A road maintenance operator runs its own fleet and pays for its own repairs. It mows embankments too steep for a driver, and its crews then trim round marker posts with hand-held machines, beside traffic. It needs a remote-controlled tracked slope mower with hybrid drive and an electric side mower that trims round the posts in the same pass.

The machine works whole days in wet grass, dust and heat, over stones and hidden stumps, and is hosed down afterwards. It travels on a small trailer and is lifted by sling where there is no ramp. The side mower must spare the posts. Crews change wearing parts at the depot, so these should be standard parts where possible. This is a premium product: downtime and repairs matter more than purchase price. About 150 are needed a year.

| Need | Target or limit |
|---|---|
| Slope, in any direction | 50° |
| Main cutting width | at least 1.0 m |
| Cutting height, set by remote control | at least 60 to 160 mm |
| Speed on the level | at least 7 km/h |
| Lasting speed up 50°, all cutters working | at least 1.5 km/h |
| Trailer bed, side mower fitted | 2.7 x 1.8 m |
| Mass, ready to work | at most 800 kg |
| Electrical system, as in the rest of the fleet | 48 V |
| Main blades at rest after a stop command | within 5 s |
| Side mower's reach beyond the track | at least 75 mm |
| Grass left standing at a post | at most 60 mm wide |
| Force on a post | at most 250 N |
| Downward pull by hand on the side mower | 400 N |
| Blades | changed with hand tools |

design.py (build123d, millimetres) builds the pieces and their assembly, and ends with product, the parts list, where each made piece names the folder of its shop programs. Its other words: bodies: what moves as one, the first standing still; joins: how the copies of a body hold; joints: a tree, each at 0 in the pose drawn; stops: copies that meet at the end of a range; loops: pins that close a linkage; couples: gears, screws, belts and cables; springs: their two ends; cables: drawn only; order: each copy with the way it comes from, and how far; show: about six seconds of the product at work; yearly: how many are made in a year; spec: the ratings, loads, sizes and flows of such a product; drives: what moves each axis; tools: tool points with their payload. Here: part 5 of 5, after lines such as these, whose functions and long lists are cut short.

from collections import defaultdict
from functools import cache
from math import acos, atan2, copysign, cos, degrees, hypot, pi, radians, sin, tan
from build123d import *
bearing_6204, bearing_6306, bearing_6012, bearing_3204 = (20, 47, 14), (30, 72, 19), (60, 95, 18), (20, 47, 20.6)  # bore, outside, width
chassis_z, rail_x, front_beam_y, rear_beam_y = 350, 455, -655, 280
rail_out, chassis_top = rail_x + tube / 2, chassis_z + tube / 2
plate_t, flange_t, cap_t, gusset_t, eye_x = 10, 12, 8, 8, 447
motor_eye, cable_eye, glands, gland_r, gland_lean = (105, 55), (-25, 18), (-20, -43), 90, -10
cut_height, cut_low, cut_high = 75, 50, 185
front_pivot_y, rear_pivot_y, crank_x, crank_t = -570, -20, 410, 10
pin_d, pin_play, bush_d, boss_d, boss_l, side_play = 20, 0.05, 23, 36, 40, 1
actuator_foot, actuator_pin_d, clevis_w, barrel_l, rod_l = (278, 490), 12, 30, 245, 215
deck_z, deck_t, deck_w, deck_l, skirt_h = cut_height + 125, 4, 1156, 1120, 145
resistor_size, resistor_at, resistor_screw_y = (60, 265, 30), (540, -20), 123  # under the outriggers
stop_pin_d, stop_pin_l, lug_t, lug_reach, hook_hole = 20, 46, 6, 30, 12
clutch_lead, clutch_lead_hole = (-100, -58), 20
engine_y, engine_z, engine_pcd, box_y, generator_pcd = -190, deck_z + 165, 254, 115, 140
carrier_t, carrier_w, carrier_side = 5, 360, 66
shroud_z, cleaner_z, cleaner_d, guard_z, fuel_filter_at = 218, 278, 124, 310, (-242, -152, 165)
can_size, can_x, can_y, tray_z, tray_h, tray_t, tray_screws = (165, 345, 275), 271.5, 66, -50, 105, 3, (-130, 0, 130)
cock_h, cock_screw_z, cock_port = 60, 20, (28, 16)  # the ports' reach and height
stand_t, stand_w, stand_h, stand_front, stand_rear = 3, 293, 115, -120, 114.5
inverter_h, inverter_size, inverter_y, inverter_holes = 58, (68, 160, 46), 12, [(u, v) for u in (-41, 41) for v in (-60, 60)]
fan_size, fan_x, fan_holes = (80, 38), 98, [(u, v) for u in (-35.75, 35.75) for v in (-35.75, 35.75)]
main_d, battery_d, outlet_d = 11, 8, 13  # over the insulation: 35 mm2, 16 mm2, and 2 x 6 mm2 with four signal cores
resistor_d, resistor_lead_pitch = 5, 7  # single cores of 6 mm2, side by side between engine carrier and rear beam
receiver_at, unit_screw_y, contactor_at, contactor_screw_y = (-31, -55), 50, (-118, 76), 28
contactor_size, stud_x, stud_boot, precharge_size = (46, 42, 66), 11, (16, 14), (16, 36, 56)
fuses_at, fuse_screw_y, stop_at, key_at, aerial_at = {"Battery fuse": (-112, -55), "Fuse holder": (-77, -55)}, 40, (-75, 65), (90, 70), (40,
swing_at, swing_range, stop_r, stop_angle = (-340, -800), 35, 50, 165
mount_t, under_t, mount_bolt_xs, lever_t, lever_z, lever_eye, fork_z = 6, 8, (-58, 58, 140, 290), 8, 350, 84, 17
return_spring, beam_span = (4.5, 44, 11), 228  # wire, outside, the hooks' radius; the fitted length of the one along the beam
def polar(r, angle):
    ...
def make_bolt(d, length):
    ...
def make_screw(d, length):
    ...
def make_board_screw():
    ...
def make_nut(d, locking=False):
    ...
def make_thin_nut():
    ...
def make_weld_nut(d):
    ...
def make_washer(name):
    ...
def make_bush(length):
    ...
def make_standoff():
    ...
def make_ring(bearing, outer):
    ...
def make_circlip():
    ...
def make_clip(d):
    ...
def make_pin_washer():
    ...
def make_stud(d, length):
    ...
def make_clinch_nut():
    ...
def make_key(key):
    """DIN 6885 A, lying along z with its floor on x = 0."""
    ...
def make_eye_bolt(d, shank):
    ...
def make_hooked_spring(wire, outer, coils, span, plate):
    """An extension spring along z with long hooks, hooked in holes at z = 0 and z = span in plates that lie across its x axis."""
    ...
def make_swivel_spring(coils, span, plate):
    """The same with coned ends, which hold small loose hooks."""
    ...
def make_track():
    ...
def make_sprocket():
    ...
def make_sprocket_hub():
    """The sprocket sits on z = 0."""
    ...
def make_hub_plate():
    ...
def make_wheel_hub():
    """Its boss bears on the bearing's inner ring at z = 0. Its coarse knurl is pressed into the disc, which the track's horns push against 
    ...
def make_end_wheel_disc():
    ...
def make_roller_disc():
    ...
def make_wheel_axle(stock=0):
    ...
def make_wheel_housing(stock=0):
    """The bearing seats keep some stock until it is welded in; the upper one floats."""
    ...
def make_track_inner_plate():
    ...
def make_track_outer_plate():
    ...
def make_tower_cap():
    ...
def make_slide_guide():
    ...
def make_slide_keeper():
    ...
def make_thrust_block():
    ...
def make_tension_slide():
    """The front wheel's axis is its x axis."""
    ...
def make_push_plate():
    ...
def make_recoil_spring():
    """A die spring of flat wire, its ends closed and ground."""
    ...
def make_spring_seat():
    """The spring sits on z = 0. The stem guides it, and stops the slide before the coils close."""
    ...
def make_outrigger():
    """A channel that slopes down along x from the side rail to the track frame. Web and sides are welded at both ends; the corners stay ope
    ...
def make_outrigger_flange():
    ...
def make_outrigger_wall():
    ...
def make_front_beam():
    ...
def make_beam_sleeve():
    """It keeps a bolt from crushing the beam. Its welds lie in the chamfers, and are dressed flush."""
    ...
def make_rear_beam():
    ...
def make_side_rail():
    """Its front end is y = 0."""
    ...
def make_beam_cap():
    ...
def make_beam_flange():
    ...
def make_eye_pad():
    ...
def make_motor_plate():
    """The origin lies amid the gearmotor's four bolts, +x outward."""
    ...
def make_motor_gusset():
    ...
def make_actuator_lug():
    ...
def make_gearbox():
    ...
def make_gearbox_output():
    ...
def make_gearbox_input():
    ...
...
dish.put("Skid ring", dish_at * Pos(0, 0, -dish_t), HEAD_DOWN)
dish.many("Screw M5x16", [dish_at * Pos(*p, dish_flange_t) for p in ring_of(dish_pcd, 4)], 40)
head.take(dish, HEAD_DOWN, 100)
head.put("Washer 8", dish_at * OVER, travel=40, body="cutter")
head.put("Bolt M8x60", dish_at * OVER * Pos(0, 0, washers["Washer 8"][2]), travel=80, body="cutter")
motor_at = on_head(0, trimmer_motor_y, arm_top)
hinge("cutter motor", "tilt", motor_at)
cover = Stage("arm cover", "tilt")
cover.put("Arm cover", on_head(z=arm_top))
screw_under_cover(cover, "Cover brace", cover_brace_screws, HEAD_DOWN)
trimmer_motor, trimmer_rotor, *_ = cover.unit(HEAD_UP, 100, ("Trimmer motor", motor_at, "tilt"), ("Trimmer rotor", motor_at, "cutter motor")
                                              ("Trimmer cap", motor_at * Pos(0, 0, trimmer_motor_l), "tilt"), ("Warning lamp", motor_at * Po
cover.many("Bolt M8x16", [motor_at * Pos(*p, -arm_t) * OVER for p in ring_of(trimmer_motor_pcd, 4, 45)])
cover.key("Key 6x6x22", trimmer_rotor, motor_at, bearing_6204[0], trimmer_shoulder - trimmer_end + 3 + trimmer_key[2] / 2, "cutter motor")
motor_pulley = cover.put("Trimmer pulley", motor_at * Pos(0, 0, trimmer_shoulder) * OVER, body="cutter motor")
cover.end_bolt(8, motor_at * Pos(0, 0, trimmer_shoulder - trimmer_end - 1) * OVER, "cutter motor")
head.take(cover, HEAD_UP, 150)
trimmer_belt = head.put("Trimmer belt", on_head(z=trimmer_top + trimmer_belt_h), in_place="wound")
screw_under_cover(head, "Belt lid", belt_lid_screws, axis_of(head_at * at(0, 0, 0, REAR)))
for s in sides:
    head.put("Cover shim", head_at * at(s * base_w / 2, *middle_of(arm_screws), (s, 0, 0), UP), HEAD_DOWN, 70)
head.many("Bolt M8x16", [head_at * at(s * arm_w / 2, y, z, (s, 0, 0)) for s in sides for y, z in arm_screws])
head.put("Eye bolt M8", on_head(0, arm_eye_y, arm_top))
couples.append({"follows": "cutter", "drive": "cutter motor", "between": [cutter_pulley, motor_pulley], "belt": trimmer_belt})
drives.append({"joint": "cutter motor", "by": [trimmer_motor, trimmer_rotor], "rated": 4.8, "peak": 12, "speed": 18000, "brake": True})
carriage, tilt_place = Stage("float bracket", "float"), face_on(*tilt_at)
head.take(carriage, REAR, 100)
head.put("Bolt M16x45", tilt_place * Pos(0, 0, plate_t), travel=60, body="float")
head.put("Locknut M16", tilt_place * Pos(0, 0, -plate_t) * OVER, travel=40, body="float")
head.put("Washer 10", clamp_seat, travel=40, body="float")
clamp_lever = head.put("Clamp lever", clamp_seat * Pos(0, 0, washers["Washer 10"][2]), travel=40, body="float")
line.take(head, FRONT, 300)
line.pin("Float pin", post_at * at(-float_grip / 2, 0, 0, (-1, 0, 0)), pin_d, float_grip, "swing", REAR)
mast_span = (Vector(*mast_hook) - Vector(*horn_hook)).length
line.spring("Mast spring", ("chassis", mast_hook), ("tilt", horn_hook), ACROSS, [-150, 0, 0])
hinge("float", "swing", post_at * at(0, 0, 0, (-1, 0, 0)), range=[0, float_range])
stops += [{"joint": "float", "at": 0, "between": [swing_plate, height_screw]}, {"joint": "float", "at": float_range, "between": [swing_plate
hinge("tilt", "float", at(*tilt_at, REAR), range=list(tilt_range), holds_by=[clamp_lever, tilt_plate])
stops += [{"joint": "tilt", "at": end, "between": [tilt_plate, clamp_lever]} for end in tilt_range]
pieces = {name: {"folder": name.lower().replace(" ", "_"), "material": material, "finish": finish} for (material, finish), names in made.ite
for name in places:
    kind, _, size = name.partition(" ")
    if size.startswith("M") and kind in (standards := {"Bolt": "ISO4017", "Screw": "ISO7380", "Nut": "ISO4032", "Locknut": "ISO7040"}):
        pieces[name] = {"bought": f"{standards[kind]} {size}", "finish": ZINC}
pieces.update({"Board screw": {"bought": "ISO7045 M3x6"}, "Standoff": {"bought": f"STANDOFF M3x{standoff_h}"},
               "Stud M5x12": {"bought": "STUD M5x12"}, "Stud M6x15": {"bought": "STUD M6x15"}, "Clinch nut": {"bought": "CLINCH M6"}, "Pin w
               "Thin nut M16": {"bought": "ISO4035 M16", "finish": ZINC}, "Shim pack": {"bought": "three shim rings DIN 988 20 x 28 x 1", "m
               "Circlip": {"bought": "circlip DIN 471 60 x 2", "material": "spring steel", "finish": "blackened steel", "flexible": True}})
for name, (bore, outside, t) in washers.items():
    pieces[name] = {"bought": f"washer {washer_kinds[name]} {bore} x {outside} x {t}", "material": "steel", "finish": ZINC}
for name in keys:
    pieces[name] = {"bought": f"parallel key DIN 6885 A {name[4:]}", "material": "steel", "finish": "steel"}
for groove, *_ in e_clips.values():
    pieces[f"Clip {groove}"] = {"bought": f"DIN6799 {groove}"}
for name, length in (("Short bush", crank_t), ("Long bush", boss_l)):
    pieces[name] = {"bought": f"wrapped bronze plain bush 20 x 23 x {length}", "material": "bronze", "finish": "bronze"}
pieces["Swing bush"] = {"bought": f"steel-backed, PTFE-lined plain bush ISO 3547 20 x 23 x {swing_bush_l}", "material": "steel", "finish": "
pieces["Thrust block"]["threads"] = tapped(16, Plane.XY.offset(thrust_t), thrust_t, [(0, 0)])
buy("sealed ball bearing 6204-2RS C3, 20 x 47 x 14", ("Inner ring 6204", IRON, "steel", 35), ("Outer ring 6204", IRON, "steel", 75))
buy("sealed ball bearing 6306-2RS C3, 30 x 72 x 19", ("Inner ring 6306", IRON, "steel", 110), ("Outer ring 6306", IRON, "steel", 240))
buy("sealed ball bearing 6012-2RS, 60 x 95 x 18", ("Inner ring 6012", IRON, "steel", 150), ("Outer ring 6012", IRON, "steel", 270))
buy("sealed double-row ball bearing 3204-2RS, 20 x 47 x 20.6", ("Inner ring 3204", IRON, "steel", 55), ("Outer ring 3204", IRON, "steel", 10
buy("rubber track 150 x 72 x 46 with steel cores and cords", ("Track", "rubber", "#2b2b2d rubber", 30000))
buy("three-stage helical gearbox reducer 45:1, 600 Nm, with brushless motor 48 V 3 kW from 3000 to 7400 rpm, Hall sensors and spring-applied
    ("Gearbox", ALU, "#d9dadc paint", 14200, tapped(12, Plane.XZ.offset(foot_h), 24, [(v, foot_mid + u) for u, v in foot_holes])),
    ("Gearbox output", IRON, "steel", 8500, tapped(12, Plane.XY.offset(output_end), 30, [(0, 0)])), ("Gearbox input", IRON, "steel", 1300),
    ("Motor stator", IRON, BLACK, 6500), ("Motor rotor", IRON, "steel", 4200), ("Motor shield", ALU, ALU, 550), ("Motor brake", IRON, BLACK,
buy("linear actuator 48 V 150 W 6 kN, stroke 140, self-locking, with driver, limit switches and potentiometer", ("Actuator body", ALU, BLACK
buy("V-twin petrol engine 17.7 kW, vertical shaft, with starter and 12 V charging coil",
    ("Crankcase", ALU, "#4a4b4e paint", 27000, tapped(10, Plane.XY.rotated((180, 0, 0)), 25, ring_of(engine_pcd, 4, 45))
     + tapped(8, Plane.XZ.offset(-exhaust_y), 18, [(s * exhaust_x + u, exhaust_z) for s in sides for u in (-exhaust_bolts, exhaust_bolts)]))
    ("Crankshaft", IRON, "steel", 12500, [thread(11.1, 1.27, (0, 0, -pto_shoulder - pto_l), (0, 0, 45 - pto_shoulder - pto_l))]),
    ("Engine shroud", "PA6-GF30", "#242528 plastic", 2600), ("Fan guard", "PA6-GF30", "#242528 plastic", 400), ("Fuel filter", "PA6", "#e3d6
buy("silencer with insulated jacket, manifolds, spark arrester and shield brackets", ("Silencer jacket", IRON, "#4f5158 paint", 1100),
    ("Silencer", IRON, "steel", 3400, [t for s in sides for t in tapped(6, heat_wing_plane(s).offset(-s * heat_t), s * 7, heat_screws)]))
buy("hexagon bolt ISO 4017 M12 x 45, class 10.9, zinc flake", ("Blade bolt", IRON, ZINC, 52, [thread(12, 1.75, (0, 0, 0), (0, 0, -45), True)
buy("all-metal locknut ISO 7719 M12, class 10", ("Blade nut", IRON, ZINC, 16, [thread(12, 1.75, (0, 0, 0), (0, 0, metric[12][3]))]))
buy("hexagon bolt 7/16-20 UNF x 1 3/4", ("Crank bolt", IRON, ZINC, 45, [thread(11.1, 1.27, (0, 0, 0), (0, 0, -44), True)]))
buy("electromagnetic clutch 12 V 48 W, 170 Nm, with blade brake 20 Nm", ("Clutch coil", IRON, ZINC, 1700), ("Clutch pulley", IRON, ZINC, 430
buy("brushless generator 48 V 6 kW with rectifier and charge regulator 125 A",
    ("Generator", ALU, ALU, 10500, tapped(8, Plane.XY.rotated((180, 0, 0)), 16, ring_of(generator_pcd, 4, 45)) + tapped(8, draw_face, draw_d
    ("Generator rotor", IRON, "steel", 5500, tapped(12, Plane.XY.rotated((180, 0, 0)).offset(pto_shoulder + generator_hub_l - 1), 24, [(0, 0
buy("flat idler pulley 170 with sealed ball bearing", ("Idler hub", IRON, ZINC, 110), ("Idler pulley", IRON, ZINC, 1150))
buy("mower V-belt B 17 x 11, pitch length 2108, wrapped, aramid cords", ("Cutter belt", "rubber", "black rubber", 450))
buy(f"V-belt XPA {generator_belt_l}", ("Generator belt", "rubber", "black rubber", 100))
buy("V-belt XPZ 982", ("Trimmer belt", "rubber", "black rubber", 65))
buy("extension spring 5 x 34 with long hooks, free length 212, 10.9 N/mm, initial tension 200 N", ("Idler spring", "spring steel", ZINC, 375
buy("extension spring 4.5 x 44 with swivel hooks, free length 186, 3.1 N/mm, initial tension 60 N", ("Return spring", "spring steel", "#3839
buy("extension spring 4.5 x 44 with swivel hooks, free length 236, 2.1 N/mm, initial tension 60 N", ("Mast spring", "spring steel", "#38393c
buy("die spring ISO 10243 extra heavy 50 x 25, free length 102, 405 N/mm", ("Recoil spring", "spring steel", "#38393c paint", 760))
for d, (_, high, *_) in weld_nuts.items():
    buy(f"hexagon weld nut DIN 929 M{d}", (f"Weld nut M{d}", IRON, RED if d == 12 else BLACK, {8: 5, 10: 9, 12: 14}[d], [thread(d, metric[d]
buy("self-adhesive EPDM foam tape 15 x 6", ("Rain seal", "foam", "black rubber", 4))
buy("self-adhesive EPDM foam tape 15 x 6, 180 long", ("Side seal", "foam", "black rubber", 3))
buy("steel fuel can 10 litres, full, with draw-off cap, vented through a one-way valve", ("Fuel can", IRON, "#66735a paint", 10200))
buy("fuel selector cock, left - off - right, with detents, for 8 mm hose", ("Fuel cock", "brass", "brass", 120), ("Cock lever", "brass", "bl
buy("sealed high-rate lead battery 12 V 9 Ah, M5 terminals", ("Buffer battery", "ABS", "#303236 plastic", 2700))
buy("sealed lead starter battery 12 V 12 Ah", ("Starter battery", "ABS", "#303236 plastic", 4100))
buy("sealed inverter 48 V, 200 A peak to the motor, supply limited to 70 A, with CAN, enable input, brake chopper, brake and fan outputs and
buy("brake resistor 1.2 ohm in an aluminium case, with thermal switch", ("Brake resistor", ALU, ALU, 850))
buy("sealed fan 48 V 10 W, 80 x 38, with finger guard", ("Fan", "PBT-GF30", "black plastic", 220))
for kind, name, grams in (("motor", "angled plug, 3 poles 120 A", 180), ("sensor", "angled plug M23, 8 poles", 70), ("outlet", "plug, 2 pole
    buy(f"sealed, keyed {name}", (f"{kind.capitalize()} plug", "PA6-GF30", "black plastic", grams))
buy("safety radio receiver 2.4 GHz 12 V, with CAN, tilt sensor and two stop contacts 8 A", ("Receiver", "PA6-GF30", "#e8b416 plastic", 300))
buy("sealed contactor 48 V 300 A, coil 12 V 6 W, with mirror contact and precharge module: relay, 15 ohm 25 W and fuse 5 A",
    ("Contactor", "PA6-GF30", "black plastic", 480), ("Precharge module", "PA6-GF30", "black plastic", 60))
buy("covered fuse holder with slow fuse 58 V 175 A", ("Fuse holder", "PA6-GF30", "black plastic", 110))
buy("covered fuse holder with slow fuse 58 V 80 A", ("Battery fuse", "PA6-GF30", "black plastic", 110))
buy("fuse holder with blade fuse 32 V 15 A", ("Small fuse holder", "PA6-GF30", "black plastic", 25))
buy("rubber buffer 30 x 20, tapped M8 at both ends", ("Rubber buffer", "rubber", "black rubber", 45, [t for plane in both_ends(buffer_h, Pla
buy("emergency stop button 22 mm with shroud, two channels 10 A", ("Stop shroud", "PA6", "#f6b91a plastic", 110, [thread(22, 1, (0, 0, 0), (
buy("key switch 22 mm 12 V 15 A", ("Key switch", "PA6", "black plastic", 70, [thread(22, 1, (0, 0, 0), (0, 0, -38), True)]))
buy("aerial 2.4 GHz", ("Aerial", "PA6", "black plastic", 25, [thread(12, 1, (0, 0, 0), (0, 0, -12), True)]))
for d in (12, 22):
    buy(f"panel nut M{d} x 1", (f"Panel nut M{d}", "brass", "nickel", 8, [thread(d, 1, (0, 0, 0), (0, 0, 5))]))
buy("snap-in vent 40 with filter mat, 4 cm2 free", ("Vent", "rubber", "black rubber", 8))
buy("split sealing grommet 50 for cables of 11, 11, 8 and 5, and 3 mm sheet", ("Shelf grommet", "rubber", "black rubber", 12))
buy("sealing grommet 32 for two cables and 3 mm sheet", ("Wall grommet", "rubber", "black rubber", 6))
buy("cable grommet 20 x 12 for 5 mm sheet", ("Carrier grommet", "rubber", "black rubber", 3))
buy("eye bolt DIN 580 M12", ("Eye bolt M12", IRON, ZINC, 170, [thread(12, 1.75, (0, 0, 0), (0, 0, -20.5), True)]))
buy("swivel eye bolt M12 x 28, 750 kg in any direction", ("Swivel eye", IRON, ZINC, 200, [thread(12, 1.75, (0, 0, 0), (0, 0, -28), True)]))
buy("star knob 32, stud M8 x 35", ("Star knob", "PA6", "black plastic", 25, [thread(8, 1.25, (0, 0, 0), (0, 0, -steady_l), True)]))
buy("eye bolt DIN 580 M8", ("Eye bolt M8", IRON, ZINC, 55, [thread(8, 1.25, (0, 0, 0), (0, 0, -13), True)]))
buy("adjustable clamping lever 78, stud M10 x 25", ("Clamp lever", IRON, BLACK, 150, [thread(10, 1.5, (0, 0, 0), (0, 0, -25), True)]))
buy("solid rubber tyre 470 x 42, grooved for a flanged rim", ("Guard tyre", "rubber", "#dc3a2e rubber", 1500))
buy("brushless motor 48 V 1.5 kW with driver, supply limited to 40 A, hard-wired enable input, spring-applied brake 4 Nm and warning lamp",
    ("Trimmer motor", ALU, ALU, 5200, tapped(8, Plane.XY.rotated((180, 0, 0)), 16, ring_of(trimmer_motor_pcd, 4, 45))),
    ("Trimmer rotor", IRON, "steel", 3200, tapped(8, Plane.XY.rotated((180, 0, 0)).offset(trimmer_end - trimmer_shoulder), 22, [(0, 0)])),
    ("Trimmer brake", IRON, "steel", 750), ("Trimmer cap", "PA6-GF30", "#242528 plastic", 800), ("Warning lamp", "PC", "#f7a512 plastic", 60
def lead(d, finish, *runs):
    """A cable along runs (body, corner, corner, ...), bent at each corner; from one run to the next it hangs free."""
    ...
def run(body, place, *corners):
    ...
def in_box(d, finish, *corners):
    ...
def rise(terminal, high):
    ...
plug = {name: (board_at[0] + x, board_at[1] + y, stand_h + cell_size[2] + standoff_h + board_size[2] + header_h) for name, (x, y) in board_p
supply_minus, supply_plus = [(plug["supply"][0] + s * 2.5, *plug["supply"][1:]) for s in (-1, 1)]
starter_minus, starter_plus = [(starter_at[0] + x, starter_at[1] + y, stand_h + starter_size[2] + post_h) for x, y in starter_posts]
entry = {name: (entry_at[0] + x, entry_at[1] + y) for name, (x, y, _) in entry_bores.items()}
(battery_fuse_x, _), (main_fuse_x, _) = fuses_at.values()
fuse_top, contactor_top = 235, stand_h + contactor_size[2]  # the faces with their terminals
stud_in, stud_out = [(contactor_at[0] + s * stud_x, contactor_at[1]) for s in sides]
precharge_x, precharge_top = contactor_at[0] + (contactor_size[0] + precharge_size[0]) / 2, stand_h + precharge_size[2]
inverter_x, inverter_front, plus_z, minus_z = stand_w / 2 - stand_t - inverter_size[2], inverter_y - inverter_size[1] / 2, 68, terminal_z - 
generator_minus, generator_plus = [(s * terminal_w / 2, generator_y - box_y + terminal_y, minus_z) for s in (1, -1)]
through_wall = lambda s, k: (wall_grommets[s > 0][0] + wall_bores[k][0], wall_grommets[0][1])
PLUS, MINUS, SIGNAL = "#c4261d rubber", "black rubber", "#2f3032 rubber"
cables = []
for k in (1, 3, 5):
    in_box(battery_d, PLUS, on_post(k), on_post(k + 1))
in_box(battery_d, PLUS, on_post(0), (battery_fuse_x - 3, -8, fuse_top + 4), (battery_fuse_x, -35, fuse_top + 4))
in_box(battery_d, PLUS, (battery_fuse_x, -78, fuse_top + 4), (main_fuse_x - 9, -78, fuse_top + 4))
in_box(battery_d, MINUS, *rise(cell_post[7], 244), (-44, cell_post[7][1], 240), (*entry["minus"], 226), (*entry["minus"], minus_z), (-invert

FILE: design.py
in_box(main_d, PLUS, generator_plus, (*entry["generator"], minus_z), (*entry["generator"], 262), (entry["generator"][0], -20, 262), (main_fuse_x + 3, -78, fuse_top + 5))
in_box(main_d, PLUS, (main_fuse_x, -35, fuse_top + 5), (-94, 14, 254), (*stud_in, 254), (*stud_in, contactor_top + stud_boot[1]))
in_box(main_d, PLUS, (stud_out[0] + stud_boot[0] / 2, stud_out[1], contactor_top + 7), (*entry["plus"], contactor_top + 7), (*entry["plus"], plus_z), (-inverter_x, entry["plus"][1], plus_z))
in_box(main_d, MINUS, generator_minus, (52, 91, minus_z), (inverter_x, 73, minus_z))
for finish, z, across in ((PLUS, plus_z, plus_z), (MINUS, minus_z, 16)):
    in_box(main_d, finish, (-inverter_x, 86, z), (-74, 108, across), (74, 108, across), (inverter_x, 86, z))
for (x, y), s in zip((stud_in, stud_out), sides):
    in_box(2, PLUS, *rise((precharge_x - 3, y + s * 14, precharge_top), contactor_top + 4), (x, y + s * 16, contactor_top + 4), (x, y + s * stud_boot[0] / 2, contactor_top + 4))
for s in sides:
    # Track motors: the cables stand free from plug to gland, in loops 370 long; the deck's 135 of lift need 340 at a radius of 85
    for d, kind, gland, loop in ((18, "motor", glands[0], 72), (8, "sensor", glands[1], 66)):
        reach, high = plug_shapes[kind]
        lead(d, MINUS, run("deck", socket_at[s, kind], (high, 0, reach), (high + loop, 0, reach)), run("chassis", brake_places[s], (0, -gland_r - 30, gland), (0, -gland_r, gland)))
    in_box(3, SIGNAL, (s * 124, inverter_front, inverter_h), (s * 124, -96, inverter_h), (s * fan_x, -112, inverter_h), (s * fan_x, stand_front - stand_t - 2, inverter_h))
    # Brake resistors: two single cores, and a pair to the thermal switch; they pass under the side rail flat on the deck
    for k, (d, finish) in enumerate(((resistor_d, MINUS), (resistor_d, MINUS), (4, SIGNAL))):
        u, behind = k * resistor_lead_pitch, 128.5
        x, y = s * (resistor_at[0] - 24 + u), box_y + behind + u
        lead(d, finish, run("deck", box_at, (s * inverter_x, 76 - u, 28), (s * (76 - u), 80 - u, 10 + u), (s * (62 - u), 112, u - 16), (s * (118 + u), behind, u - 16), (s * (124 + u), behind, u / 2 - 100), (s * (170 + u), behind, u - 181)) +
             ((s * 290, y, deck_z + 3), (x, y, deck_z + 3), (x, 160, deck_z + 12), (x, resistor_at[1] + resistor_screw_y - 12, deck_z + 12)))


def outlet_lead(s, d, along_rail, end):
    """From an inverter's outlet in a slack bow to the rear beam, through the gusset and forward along the side rail."""
    eye, low = chassis_top + cable_eye[1], chassis_top + d / 2 + 0.5
    lead(d, MINUS, run("deck", socket_at[s, "outlet"], (0, 0, plug_shapes["outlet"][0]), (0, 0, plug_shapes["outlet"][0] + 3)),
         ("chassis", (s * 205, 305, 490), (s * 262, 290, 500), (s * 300, 284, low), (s * 395, 284, low), (s * (rail_x - 22), rear_beam_y, eye), (s * (rail_x + 66), rear_beam_y, eye),
          (s * (rail_x + 10), 145, low), *[(*c, low) if len(c) == 2 else c for c in along_rail]), end)


outlet_lead(1, 7, [(rail_x + 8, 10), (rail_x + 8, 10, 410)], run("actuator", actuator_place, (54, 36, 81), (54, 30, 81)))
outlet_lead(-1, outlet_d, [(-465, -170), (-475, -590), (-475, -700, 389), (swing_at[0] + 24, -700, 389), (swing_at[0] + 24, -775, 389), (swing_at[0] + 45, -810, 430)],
            run("tilt", motor_at * Pos(0, 0, trimmer_motor_l) * cap_gland.location, (14, -62, 50), (0, 0, 50), (0, 0, 0)))
x, z = through_wall(1, 1)  # starter
in_box(7, PLUS, *rise(starter_plus, z + 4), (x, -60, z), (x, -152, z), (x, -152, 150), (135, -230, 150))
x, z = through_wall(1, 0)
in_box(7, MINUS, *rise(starter_minus, z + 4), (10, 40, z + 4), (x, -60, z), (x, -152, z), (x, -152, 120), (48, -152, 120), (40, -180, 120))
in_box(4, PLUS, (starter_plus[0] - 4.5, starter_plus[1], 250), (92, 96, 251), (76, 82, 256), (59, 82, 256))
in_box(4, MINUS, (starter_minus[0], starter_minus[1] - 4.5, 250), (starter_minus[0], 70, 250), (supply_minus[0], 20, 252), *rise(supply_minus, 252)[::-1])
# The leads to the hood lie in loops, so that it can be lifted off and laid beside the box
in_box(4, PLUS, (51, 74, 269), (51, 74, 294), (51, -70, 294), (134, -70, 294), (134, key_at[1], 288), (key_at[0] + 11, key_at[1], 286))
in_box(4, PLUS, *rise(supply_plus, 287), (22, -58, 287), (126, -58, 287), (126, 30, 286), (key_at[0], 30, 286), (key_at[0], key_at[1] - 11, 286))
in_box(6, SIGNAL, *rise(plug["stop"], 266), (38, -70, 282), (-20, -104, 288), (-128, -104, 288), (-128, stop_at[1], 280), (stop_at[0] - 11, stop_at[1], 280))
in_box(3, MINUS, (-40, -80, 247), (-40, -80, 296), (-110, -80, 296), (-110, 30, 296), (10, 30, 296), (10, aerial_at[1], 296), (aerial_at[0] - 6, aerial_at[1], 296))
in_box(6, SIGNAL, *rise(plug["radio"], 254), (30, -50, 254), (-4, -50, 240))
in_box(5, SIGNAL, *rise(plug["receiver"], 251), (90, -66, 251), (-4, -66, 238))
in_box(4, SIGNAL, *rise(plug["contactor"], 247), (60, 4, 247), (-70, 4, 247), (contactor_at[0] - 17, 59, 226), (contactor_at[0] - 17, 59, contactor_top))
in_box(4, SIGNAL, *rise(plug["precharge"], 274), (20, 10, 274), (precharge_x + 3, 44, 274), (precharge_x + 3, 44, 200), (precharge_x + 3, 62, 186), (precharge_x + 3, 62, precharge_top))
in_box(5, SIGNAL, *rise(plug["drives"], 253), (-14, -60, 253), (-36, 4, 253), (-70, 50, 246), (-70, 50, 166), (*entry["drives"], 140), (*entry["drives"], 88), (-inverter_x, entry["drives"][1], 88))
in_box(5, SIGNAL, (-122, inverter_front, 84), (-122, -104, 103), (122, -104, 103), (122, inverter_front, 84))
x, z = through_wall(-1, 0)
in_box(7, SIGNAL, *rise(plug["clutch"], 261), (40, -30, 261), (-20, -36, 266), (x, -50, z), (x, -150, z), (x, -160, 150), (clutch_lead[0], clutch_lead[1] - box_y, 110), (clutch_lead[0], clutch_lead[1] - box_y, -73), (-37, -248, -73))
x, z = through_wall(-1, 1)
in_box(7, SIGNAL, *rise(plug["engine"], 262), (80, -50, 262), (0, -56, 262), (x, -70, z), (x, -150, z), (x, -150, 130), (-40, -150, 130), (-40, -180, 130))

# Fuel hoses from each can to its side of the cock, on to the filter and the engine, and the rubber cords that hold the cans down
spout, spout_bend, filter_x, filter_y = (-87, 569), (-113, 611), fuel_filter_at[0], engine_y + fuel_filter_at[1]
filter_low, filter_high = (engine_z + fuel_filter_at[2] + s * 62 for s in sides)
port = lambda angle, beyond=0: point(cock_at, *polar(cock_port[0] + beyond, angle), cock_port[1])
lead(8, MINUS, ("deck", (-can_x, *spout), (-can_x, *spout_bend), (-can_x - 20, -190, 570), (-can_x - 60, -150, 470), port(180, 32), port(180)))
lead(8, MINUS, ("deck", (can_x, *spout), (can_x, *spout_bend), (can_x + 25, -200, 570), (can_x + 75, -215, 400), (can_x + 40, -215, 315), (230, -205, 325), (190, -170, 376), (165, -120, 374), (165, -26, 374),
                (-168, -26, 374), (-168, *port(0)[1:]), port(0)))
lead(8, MINUS, ("deck", port(45), port(45, 40), (filter_x, filter_y, 430), (filter_x, filter_y, filter_low)))
lead(9, MINUS, ("deck", (filter_x, filter_y, filter_high), (filter_x - 4, filter_y, 670), (-212, filter_y + 10, 706), (-168, filter_y + 24, 696), (-150, filter_y + 30, 655)))
for s in sides:
    lead(8, MINUS, run("deck", Pos(s * can_x + 62, can_y, engine_z + tray_z), (0, -180, tray_h), (0, -176, 176), (0, -82, 234), (0, 95, 282), (0, 176, 282), (0, 180, tray_h)))

if __name__ == "__main__":
    assembly = Compound(children=[
        *[place * make_deck_shell() for place in places["Deck shell"]],  # Deck shell
        *[place * make_cross_rib() for place in places["Cross rib"]],  # Cross rib
        *[place * make_hanger() for place in places["Hanger"]],  # Hanger
        *[place * make_cover_rail() for place in places["Cover rail"]],  # Cover rail
        *[place * make_side_rib() for place in places["Side rib"]],  # Side rib
        *[place * make_idler_post() for place in places["Idler post"]],  # Idler post
        *[place * make_stop_pin() for place in places["Stop pin"]],  # Stop pin
        *[place * make_spring_lug() for place in places["Spring lug"]],  # Spring lug
        *[place * make_brake_resistor() for place in places["Brake resistor"]],  # Brake resistor
        *[place * make_screw(6, 16) for place in places["Screw M6x16"]],  # Screw M6x16
        *[place * make_nut(6, True) for place in places["Locknut M6"]],  # Locknut M6
        *[place * make_idler_arm() for place in places["Idler arm"]],  # Idler arm
        *[place * make_bush(crank_t) for place in places["Short bush"]],  # Short bush
        *[place * make_idler_hub() for place in places["Idler hub"]],  # Idler hub
        *[place * make_idler_pulley() for place in places["Idler pulley"]],  # Idler pulley
        *[place * make_bolt(12, 70) for place in places["Bolt M12x70"]],  # Bolt M12x70
        *[place * make_nut(12, True) for place in places["Locknut M12"]],  # Locknut M12
        *[place * make_washer("Washer 10") for place in places["Washer 10"]],  # Washer 10
        *[place * make_bolt(10, 20) for place in places["Bolt M10x20"]],  # Bolt M10x20
        *[place * make_spindle_housing() for place in places["Spindle housing"]],  # Spindle housing
        *[place * make_ring(bearing_6306, False) for place in places["Inner ring 6306"]],  # Inner ring 6306
        *[place * make_ring(bearing_6306, True) for place in places["Outer ring 6306"]],  # Outer ring 6306
        *[place * make_spindle() for place in places["Spindle"]],  # Spindle
        *[place * make_bolt(10, 16) for place in places["Bolt M10x16"]],  # Bolt M10x16
        *[place * make_spindle_spacer() for place in places["Spindle spacer"]],  # Spindle spacer
        *[place * make_key(keys["Key 8x7x20"]) for place in places["Key 8x7x20"]],  # Key 8x7x20
        *[place * make_rotor_pulley() for place in places["Rotor pulley"]],  # Rotor pulley
        *[place * make_washer("Washer 12") for place in places["Washer 12"]],  # Washer 12
        *[place * make_bolt(12, 25) for place in places["Bolt M12x25"]],  # Bolt M12x25
        *[place * make_blade_hub() for place in places["Blade hub"]],  # Blade hub
        *[place * make_blade_carrier() for place in places["Blade carrier"]],  # Blade carrier
        *[place * make_blade() for place in places["Blade"]],  # Blade
        *[place * make_blade_bush() for place in places["Blade bush"]],  # Blade bush
        *[place * make_bolt(12, 45) for place in places["Blade bolt"]],  # Blade bolt
        *[place * make_nut(12) for place in places["Blade nut"]],  # Blade nut
        *[place * make_bolt(10, 25) for place in places["Bolt M10x25"]],  # Bolt M10x25
        *[place * make_hood() for place in places["Hood"]],  # Hood
        *[place * make_cheek() for place in places["Cheek"]],  # Cheek
        *[place * make_flap_rod() for place in places["Flap rod"]],  # Flap rod
        *[place * make_flap() for place in places["Flap"]],  # Flap
        *[place * make_flap_spacer() for place in places["Flap spacer"]],  # Flap spacer
        *[place * make_screw(8, 20) for place in places["Screw M8x20"]],  # Screw M8x20
        *[place * make_nut(8, True) for place in places["Locknut M8"]],  # Locknut M8
        *[place * make_cheek_shim() for place in places["Cheek shim"]],  # Cheek shim
        *[place * make_screw(8, 25) for place in places["Screw M8x25"]],  # Screw M8x25
        *[place * make_rear_hood() for place in places["Rear hood"]],  # Rear hood
        *[place * make_hood_brace() for place in places["Hood brace"]],  # Hood brace
        *[place * make_box_stand() for place in places["Box stand"]],  # Box stand
        *[place * make_box_wall() for place in places["Box wall"]],  # Box wall
        *[place * make_battery_stop() for place in places["Battery stop"]],  # Battery stop
        *[place * make_clinch_nut() for place in places["Clinch nut"]],  # Clinch nut
        *[place * make_stud(6, 15) for place in places["Stud M6x15"]],  # Stud M6x15
        *[place * make_stud(5, 12) for place in places["Stud M5x12"]],  # Stud M5x12
        *[place * make_wall_grommet() for place in places["Wall grommet"]],  # Wall grommet
        *[place * make_shelf_grommet() for place in places["Shelf grommet"]],  # Shelf grommet
        *[place * make_vent() for place in places["Vent"]],  # Vent
        *[place * make_rubber_buffer() for place in places["Rubber buffer"]],  # Rubber buffer
        *[place * make_bolt(8, 10) for place in places["Bolt M8x10"]],  # Bolt M8x10
        *[place * make_inverter() for place in places["Inverter"]],  # Inverter
        *[place * make_nut(6) for place in places["Nut M6"]],  # Nut M6
        *[place * make_fan() for place in places["Fan"]],  # Fan
        *[place * make_screw(4, 45) for place in places["Screw M4x45"]],  # Screw M4x45
        *[place * make_engine_carrier() for place in places["Engine carrier"]],  # Engine carrier
        *[place * make_draw_lug() for place in places["Draw lug"]],  # Draw lug
        *[place * make_weld_nut(8) for place in places["Weld nut M8"]],  # Weld nut M8
        *[place * make_grommet(clutch_lead_hole, carrier_t) for place in places["Carrier grommet"]],  # Carrier grommet
        *[place * make_generator() for place in places["Generator"]],  # Generator
        *[place * make_generator_rotor() for place in places["Generator rotor"]],  # Generator rotor
        *[place * make_regulator() for place in places["Regulator"]],  # Regulator
        *[place * make_bolt(8, 16) for place in places["Bolt M8x16"]],  # Bolt M8x16
        *[place * make_bolt(8, 12) for place in places["Bolt M8x12"]],  # Bolt M8x12
        *[place * make_crankcase() for place in places["Crankcase"]],  # Crankcase
        *[place * make_crankshaft() for place in places["Crankshaft"]],  # Crankshaft
        *[place * make_engine_shroud() for place in places["Engine shroud"]],  # Engine shroud
        *[place * make_fan_guard() for place in places["Fan guard"]],  # Fan guard
        *[place * make_fuel_filter() for place in places["Fuel filter"]],  # Fuel filter
        *[place * make_dipstick() for place in places["Dipstick"]],  # Dipstick
        *[place * make_key(keys["Key 6.35x90"]) for place in places["Key 6.35x90"]],  # Key 6.35x90
        *[place * make_key(keys["Key 6.35x20"]) for place in places["Key 6.35x20"]],  # Key 6.35x20
        *[place * make_generator_pulley() for place in places["Generator pulley"]],  # Generator pulley
        *[place * make_generator_belt() for place in places["Generator belt"]],  # Generator belt
        *[place * make_clutch_coil() for place in places["Clutch coil"]],  # Clutch coil
        *[place * make_clutch_pulley() for place in places["Clutch pulley"]],  # Clutch pulley
        *[place * make_bolt(11.1, 44) for place in places["Crank bolt"]],  # Crank bolt
        *[place * make_clutch_tongue() for place in places["Clutch tongue"]],  # Clutch tongue
        *[place * make_bolt(8, 20) for place in places["Bolt M8x20"]],  # Bolt M8x20
        *[place * make_service_lid() for place in places["Service lid"]],  # Service lid
        *[place * make_screw(6, 10) for place in places["Screw M6x10"]],  # Screw M6x10
        *[place * make_hooked_spring(5, 34, 24, idler_span, plate_t) for place in places["Idler spring"]],  # Idler spring
        *[place * make_cutter_belt() for place in places["Cutter belt"]],  # Cutter belt
        *[place * make_right_belt_cover() for place in places["Right belt cover"]],  # Right belt cover
        *[place * make_belt_hatch() for place in places["Belt hatch"]],  # Belt hatch
        *[place * make_left_belt_cover() for place in places["Left belt cover"]],  # Left belt cover
        *[place * make_silencer() for place in places["Silencer"]],  # Silencer
        *[place * make_silencer_jacket() for place in places["Silencer jacket"]],  # Silencer jacket
        *[place * make_heat_shield() for place in places["Heat shield"]],  # Heat shield
        *[place * make_contactor() for place in places["Contactor"]],  # Contactor
        *[place * make_precharge_module() for place in places["Precharge module"]],  # Precharge module
        *[place * make_nut(5) for place in places["Nut M5"]],  # Nut M5
        *[place * make_buffer_battery() for place in places["Buffer battery"]],  # Buffer battery
        *[place * make_battery_clamp() for place in places["Battery clamp"]],  # Battery clamp
        *[place * make_standoff() for place in places["Standoff"]],  # Standoff
        *[place * make_receiver() for place in places["Receiver"]],  # Receiver
        *[place * make_fuse_holder() for place in places["Battery fuse"]],  # Battery fuse
        *[place * make_fuse_holder() for place in places["Fuse holder"]],  # Fuse holder
        *[place * make_bolt(6, 110) for place in places["Bolt M6x110"]],  # Bolt M6x110
        *[place * make_controller_board() for place in places["Controller board"]],  # Controller board
        *[place * make_board_screw() for place in places["Board screw"]],  # Board screw
        *[place * make_starter_battery() for place in places["Starter battery"]],  # Starter battery
        *[place * make_battery_strap() for place in places["Battery strap"]],  # Battery strap
        *[place * make_small_fuse_holder() for place in places["Small fuse holder"]],  # Small fuse holder
        *[place * make_bolt(6, 140) for place in places["Bolt M6x140"]],  # Bolt M6x140
        *[place * make_box_hood() for place in places["Box hood"]],  # Box hood
        *[place * make_rain_seal() for place in places["Rain seal"]],  # Rain seal
        *[place * make_side_seal() for place in places["Side seal"]],  # Side seal
        *[place * make_stop_shroud() for place in places["Stop shroud"]],  # Stop shroud
        *[place * make_stop_button() for place in places["Stop button"]],  # Stop button
        *[place * make_key_switch() for place in places["Key switch"]],  # Key switch
        *[place * make_aerial() for place in places["Aerial"]],  # Aerial
        *[place * make_panel_nut(22) for place in places["Panel nut M22"]],  # Panel nut M22
        *[place * make_panel_nut(12) for place in places["Panel nut M12"]],  # Panel nut M12
        *[place * make_can_tray() for place in places["Can tray"]],  # Can tray
        *[place * make_screw(8, 16) for place in places["Screw M8x16"]],  # Screw M8x16
        *[place * make_fuel_cock() for place in places["Fuel cock"]],  # Fuel cock
        *[place * make_cock_lever() for place in places["Cock lever"]],  # Cock lever
        *[place * make_screw(5, 12) for place in places["Screw M5x12"]],  # Screw M5x12
        *[place * make_nut(5, True) for place in places["Locknut M5"]],  # Locknut M5
        *[place * make_front_beam() for place in places["Front beam"]],  # Front beam
        *[place * make_beam_sleeve() for place in places["Beam sleeve"]],  # Beam sleeve
        *[place * make_side_rail() for place in places["Side rail"]],  # Side rail
        *[place * make_rear_beam() for place in places["Rear beam"]],  # Rear beam
        *[place * make_beam_cap() for place in places["Beam cap"]],  # Beam cap
        *[place * make_eye_pad() for place in places["Eye pad"]],  # Eye pad
        *[place * make_beam_flange() for place in places["Beam flange"]],  # Beam flange
        *[place * make_motor_plate() for place in places["Motor plate"]],  # Motor plate
        *[place * make_motor_gusset() for place in places["Motor gusset"]],  # Motor gusset
        *[place * make_outrigger_wall() for place in places["Outrigger wall"]],  # Outrigger wall
        *[place * make_actuator_lug() for place in places["Actuator lug"]],  # Actuator lug
        *[place * make_eye_bolt(12, 20.5) for place in places["Eye bolt M12"]],  # Eye bolt M12
        *[place * make_eye_bolt(12, 28) for place in places["Swivel eye"]],  # Swivel eye
        *[place * make_lift_tube() for place in places["Lift tube"]],  # Lift tube
        *[place * make_front_crank() for place in places["Front crank"]],  # Front crank
        *[place * make_crank_boss() for place in places["Crank boss"]],  # Crank boss
        *[place * make_bush(boss_l) for place in places["Long bush"]],  # Long bush
        *[place * make_lift_axle() for place in places["Lift axle"]],  # Lift axle
        *[place * make_rear_crank() for place in places["Rear crank"]],  # Rear crank
        *[place * make_crank_pin() for place in places["Crank pin"]],  # Crank pin
        *[place * make_pin_washer() for place in places["Pin washer"]],  # Pin washer
        *[place * make_clip(pin_d) for place in places["Clip 12"]],  # Clip 12
        *[place * make_tie_bar() for place in places["Tie bar"]],  # Tie bar
        *[place * make_link_pin() for place in places["Link pin"]],  # Link pin
        *[place * make_hanger_pin() for place in places["Hanger pin"]],  # Hanger pin
        *[place * make_shim_pack() for place in places["Shim pack"]],  # Shim pack
        *[place * make_track_inner_plate() for place in places["Track inner plate"]],  # Track inner plate
        *[place * make_weld_nut(12) for place in places["Weld nut M12"]],  # Weld nut M12
        *[place * make_wheel_housing() for place in places["Wheel housing"]],  # Wheel housing
        *[place * make_slide_guide() for place in places["Slide guide"]],  # Slide guide
        *[place * make_thrust_block() for place in places["Thrust block"]],  # Thrust block
        *[place * make_tower_cap() for place in places["Tower cap"]],  # Tower cap
        *[place * make_track_outer_plate() for place in places["Track outer plate"]],  # Track outer plate
        *[place * make_outrigger() for place in places["Outrigger"]],  # Outrigger
        *[place * make_outrigger_flange() for place in places["Outrigger flange"]],  # Outrigger flange
        *[place * make_tension_slide() for place in places["Tension slide"]],  # Tension slide
        *[place * make_push_plate() for place in places["Push plate"]],  # Push plate
        *[place * make_slide_keeper() for place in places["Slide keeper"]],  # Slide keeper
        *[place * make_bolt(8, 55) for place in places["Bolt M8x55"]],  # Bolt M8x55

        *[place * make_spring_seat() for place in places["Spring seat"]],  # Spring seat
        *[place * make_recoil_spring() for place in places["Recoil spring"]],  # Recoil spring
        *[place * make_nut(16) for place in places["Nut M16"]],  # Nut M16
        *[place * make_thin_nut() for place in places["Thin nut M16"]],  # Thin nut M16
        *[place * make_bolt(16, 260) for place in places["Bolt M16x260"]],  # Bolt M16x260
        *[place * make_ring(bearing_6204, False) for place in places["Inner ring 6204"]],  # Inner ring 6204
        *[place * make_ring(bearing_6204, True) for place in places["Outer ring 6204"]],  # Outer ring 6204
        *[place * make_wheel_axle() for place in places["Wheel axle"]],  # Wheel axle
        *[place * make_end_wheel_disc() for place in places["End wheel disc"]],  # End wheel disc
        *[place * make_roller_disc() for place in places["Roller disc"]],  # Roller disc
        *[place * make_wheel_hub() for place in places["Wheel hub"]],  # Wheel hub
        *[place * make_bolt(12, 30) for place in places["Bolt M12x30"]],  # Bolt M12x30
        *[place * make_bolt(12, 20) for place in places["Bolt M12x20"]],  # Bolt M12x20
        *[place * make_gearbox() for place in places["Gearbox"]],  # Gearbox
        *[place * make_gearbox_output() for place in places["Gearbox output"]],  # Gearbox output
        *[place * make_gearbox_input() for place in places["Gearbox input"]],  # Gearbox input
        *[place * make_motor_stator() for place in places["Motor stator"]],  # Motor stator
        *[place * make_motor_rotor() for place in places["Motor rotor"]],  # Motor rotor
        *[place * make_motor_shield() for place in places["Motor shield"]],  # Motor shield
        *[place * make_motor_brake() for place in places["Motor brake"]],  # Motor brake
        *[place * make_key(keys["Key 12x8x63"]) for place in places["Key 12x8x63"]],  # Key 12x8x63
        *[place * make_sprocket_hub() for place in places["Sprocket hub"]],  # Sprocket hub
        *[place * make_hub_plate() for place in places["Hub plate"]],  # Hub plate
        *[place * make_bolt(12, 35) for place in places["Bolt M12x35"]],  # Bolt M12x35
        *[place * make_sprocket() for place in places["Sprocket"]],  # Sprocket
        *[place * make_actuator_body() for place in places["Actuator body"]],  # Actuator body
        *[place * make_actuator_rod() for place in places["Actuator rod"]],  # Actuator rod
        *[place * make_actuator_pin() for place in places["Actuator pin"]],  # Actuator pin
        *[place * make_clip(actuator_pin_d) for place in places["Clip 9"]],  # Clip 9
        *[place * make_plug("outlet") for place in places["Outlet plug"]],  # Outlet plug
        *[place * make_plug("sensor") for place in places["Sensor plug"]],  # Sensor plug
        *[place * make_plug("motor") for place in places["Motor plug"]],  # Motor plug
        *[place * make_track() for place in places["Track"]],  # Track
        *[place * make_fuel_can() for place in places["Fuel can"]],  # Fuel can
        *[place * make_mount_under_plate() for place in places["Mount under plate"]],  # Mount under plate
        *[place * make_swing_boss() for place in places["Swing boss"]],  # Swing boss
        *[place * make_bush(swing_bush_l) for place in places["Swing bush"]],  # Swing bush
        *[place * make_swing_lever() for place in places["Swing lever"]],  # Swing lever
        *[place * make_swing_fork() for place in places["Swing fork"]],  # Swing fork
        *[place * make_swing_post() for place in places["Swing post"]],  # Swing post
        *[place * make_weld_nut(10) for place in places["Weld nut M10"]],  # Weld nut M10
        *[place * make_nut(10) for place in places["Nut M10"]],  # Nut M10
        *[place * make_bolt(10, 100) for place in places["Bolt M10x100"]],  # Bolt M10x100
        *[place * make_mount_plate() for place in places["Mount plate"]],  # Mount plate
        *[place * make_swing_pin() for place in places["Swing pin"]],  # Swing pin
        *[place * make_bolt(8, 65) for place in places["Bolt M8x65"]],  # Bolt M8x65
        *[place * make_spring_mast() for place in places["Spring mast"]],  # Spring mast
        *[place * make_swivel_spring(22, beam_span, lever_t) for place in places["Return spring"]],  # Return spring
        *[place * make_arm_base() for place in places["Arm base"]],  # Arm base
        *[place * make_tilt_plate() for place in places["Tilt plate"]],  # Tilt plate
        *[place * make_arm_rib() for place in places["Arm rib"]],  # Arm rib
        *[place * make_handle_bracket() for place in places["Handle bracket"]],  # Handle bracket
        *[place * make_arm_post() for place in places["Arm post"]],  # Arm post
        *[place * make_handle() for place in places["Handle"]],  # Handle
        *[place * make_trimmer_housing() for place in places["Trimmer housing"]],  # Trimmer housing
        *[place * make_trimmer_spindle() for place in places["Trimmer spindle"]],  # Trimmer spindle
        *[place * make_bolt(8, 40) for place in places["Bolt M8x40"]],  # Bolt M8x40
        *[place * make_star_knob() for place in places["Star knob"]],  # Star knob
        *[place * make_screw(8, 35) for place in places["Screw M8x35"]],  # Screw M8x35
        *[place * make_key(keys["Key 6x6x22"]) for place in places["Key 6x6x22"]],  # Key 6x6x22
        *[place * make_trimmer_pulley() for place in places["Trimmer pulley"]],  # Trimmer pulley
        *[place * make_washer("Washer 8") for place in places["Washer 8"]],  # Washer 8
        *[place * make_skirt_band() for place in places["Skirt band"]],  # Skirt band
        *[place * make_skirt_lug() for place in places["Skirt lug"]],  # Skirt lug
        *[place * make_sector_plate() for place in places["Sector plate"]],  # Sector plate
        *[place * make_skirt() for place in places["Skirt"]],  # Skirt
        *[place * make_washer("Washer 6") for place in places["Washer 6"]],  # Washer 6
        *[place * make_screw(6, 20) for place in places["Screw M6x20"]],  # Screw M6x20
        *[place * make_rim_flange() for place in places["Rim flange"]],  # Rim flange
        *[place * make_guard_rim() for place in places["Guard rim"]],  # Guard rim
        *[place * make_guard_disc() for place in places["Guard disc"]],  # Guard disc
        *[place * make_guard_hub() for place in places["Guard hub"]],  # Guard hub
        *[place * make_ring(bearing_6012, False) for place in places["Inner ring 6012"]],  # Inner ring 6012
        *[place * make_ring(bearing_6012, True) for place in places["Outer ring 6012"]],  # Outer ring 6012
        *[place * make_guard_tyre() for place in places["Guard tyre"]],  # Guard tyre
        *[place * make_circlip() for place in places["Circlip"]],  # Circlip
        *[place * make_trimmer_hub() for place in places["Trimmer hub"]],  # Trimmer hub
        *[place * make_trimmer_blade() for place in places["Trimmer blade"]],  # Trimmer blade
        *[place * make_dish_stub() for place in places["Dish stub"]],  # Dish stub
        *[place * make_dish_boss() for place in places["Dish boss"]],  # Dish boss
        *[place * make_ring(bearing_3204, False) for place in places["Inner ring 3204"]],  # Inner ring 3204
        *[place * make_ring(bearing_3204, True) for place in places["Outer ring 3204"]],  # Outer ring 3204
        *[place * make_glide_dish() for place in places["Glide dish"]],  # Glide dish
        *[place * make_skid_ring() for place in places["Skid ring"]],  # Skid ring
        *[place * make_screw(5, 16) for place in places["Screw M5x16"]],  # Screw M5x16
        *[place * make_bolt(8, 60) for place in places["Bolt M8x60"]],  # Bolt M8x60
        *[place * make_arm_cover() for place in places["Arm cover"]],  # Arm cover
        *[place * make_cover_brace() for place in places["Cover brace"]],  # Cover brace
        *[place * make_trimmer_motor() for place in places["Trimmer motor"]],  # Trimmer motor
        *[place * make_trimmer_rotor() for place in places["Trimmer rotor"]],  # Trimmer rotor
        *[place * make_trimmer_brake() for place in places["Trimmer brake"]],  # Trimmer brake
        *[place * make_trimmer_cap() for place in places["Trimmer cap"]],  # Trimmer cap
        *[place * make_warning_lamp() for place in places["Warning lamp"]],  # Warning lamp
        *[place * make_trimmer_belt() for place in places["Trimmer belt"]],  # Trimmer belt
        *[place * make_belt_lid() for place in places["Belt lid"]],  # Belt lid
        *[place * make_cover_shim() for place in places["Cover shim"]],  # Cover shim
        *[place * make_eye_bolt(8, 13) for place in places["Eye bolt M8"]],  # Eye bolt M8
        *[place * make_swing_plate() for place in places["Swing plate"]],  # Swing plate
        *[place * make_float_ear() for place in places["Float ear"]],  # Float ear
        *[place * make_bolt(16, 45) for place in places["Bolt M16x45"]],  # Bolt M16x45
        *[place * make_nut(16, True) for place in places["Locknut M16"]],  # Locknut M16
        *[place * make_clamp_lever() for place in places["Clamp lever"]],  # Clamp lever
        *[place * make_float_pin() for place in places["Float pin"]],  # Float pin
        *[place * make_swivel_spring(33, mast_span, lug_t) for place in places["Mast spring"]],  # Mast spring
    ])

product = {
    "name": "Remote-controlled tracked slope mower with side mower",
    "yearly": 150,
    "pieces": pieces,
    "bodies": bodies,
    "joins": joins,
    "joints": joints,
    "stops": stops,
    "loops": loops,
    "couples": couples,
    "drives": drives,
    "springs": springs,
    "cables": cables,
    "order": line.steps,
    "tools": [{"on": "Trimmer blade-1", "at": point(blade_at), "payload_kg": 0}],
    "show": [
        {"move": {"lift": stroke(cut_high)}, "seconds": 1.3},
        {"move": {"lift": stroke(cut_low), "crankshaft": -720, "cutter motor": -720}, "seconds": 1.3},
        {"move": {"lift": 0, "left sprocket": 120, "right sprocket": 120, "float": 20, "crankshaft": -1440, "cutter motor": -1440}, "seconds": 1.3},
        {"move": {"left sprocket": 260, "right sprocket": 260, "float": 0, "swing": swing_range, "guard wheel": 180, "crankshaft": -2160, "cutter motor": -2160}, "seconds": 1.5},
        {"move": {"left sprocket": 360, "right sprocket": 360, "swing": 0, "guard wheel": 300, "crankshaft": -2880, "cutter motor": -2880}, "seconds": 1.2},
    ],
    "spec": {"grams": 688000, "volts": 48,
             "loads": [{"joint": "right sprocket", "newton_metres": 600}, {"on": "Handle-1", "newtons": 400, "way": DOWN}]},
}
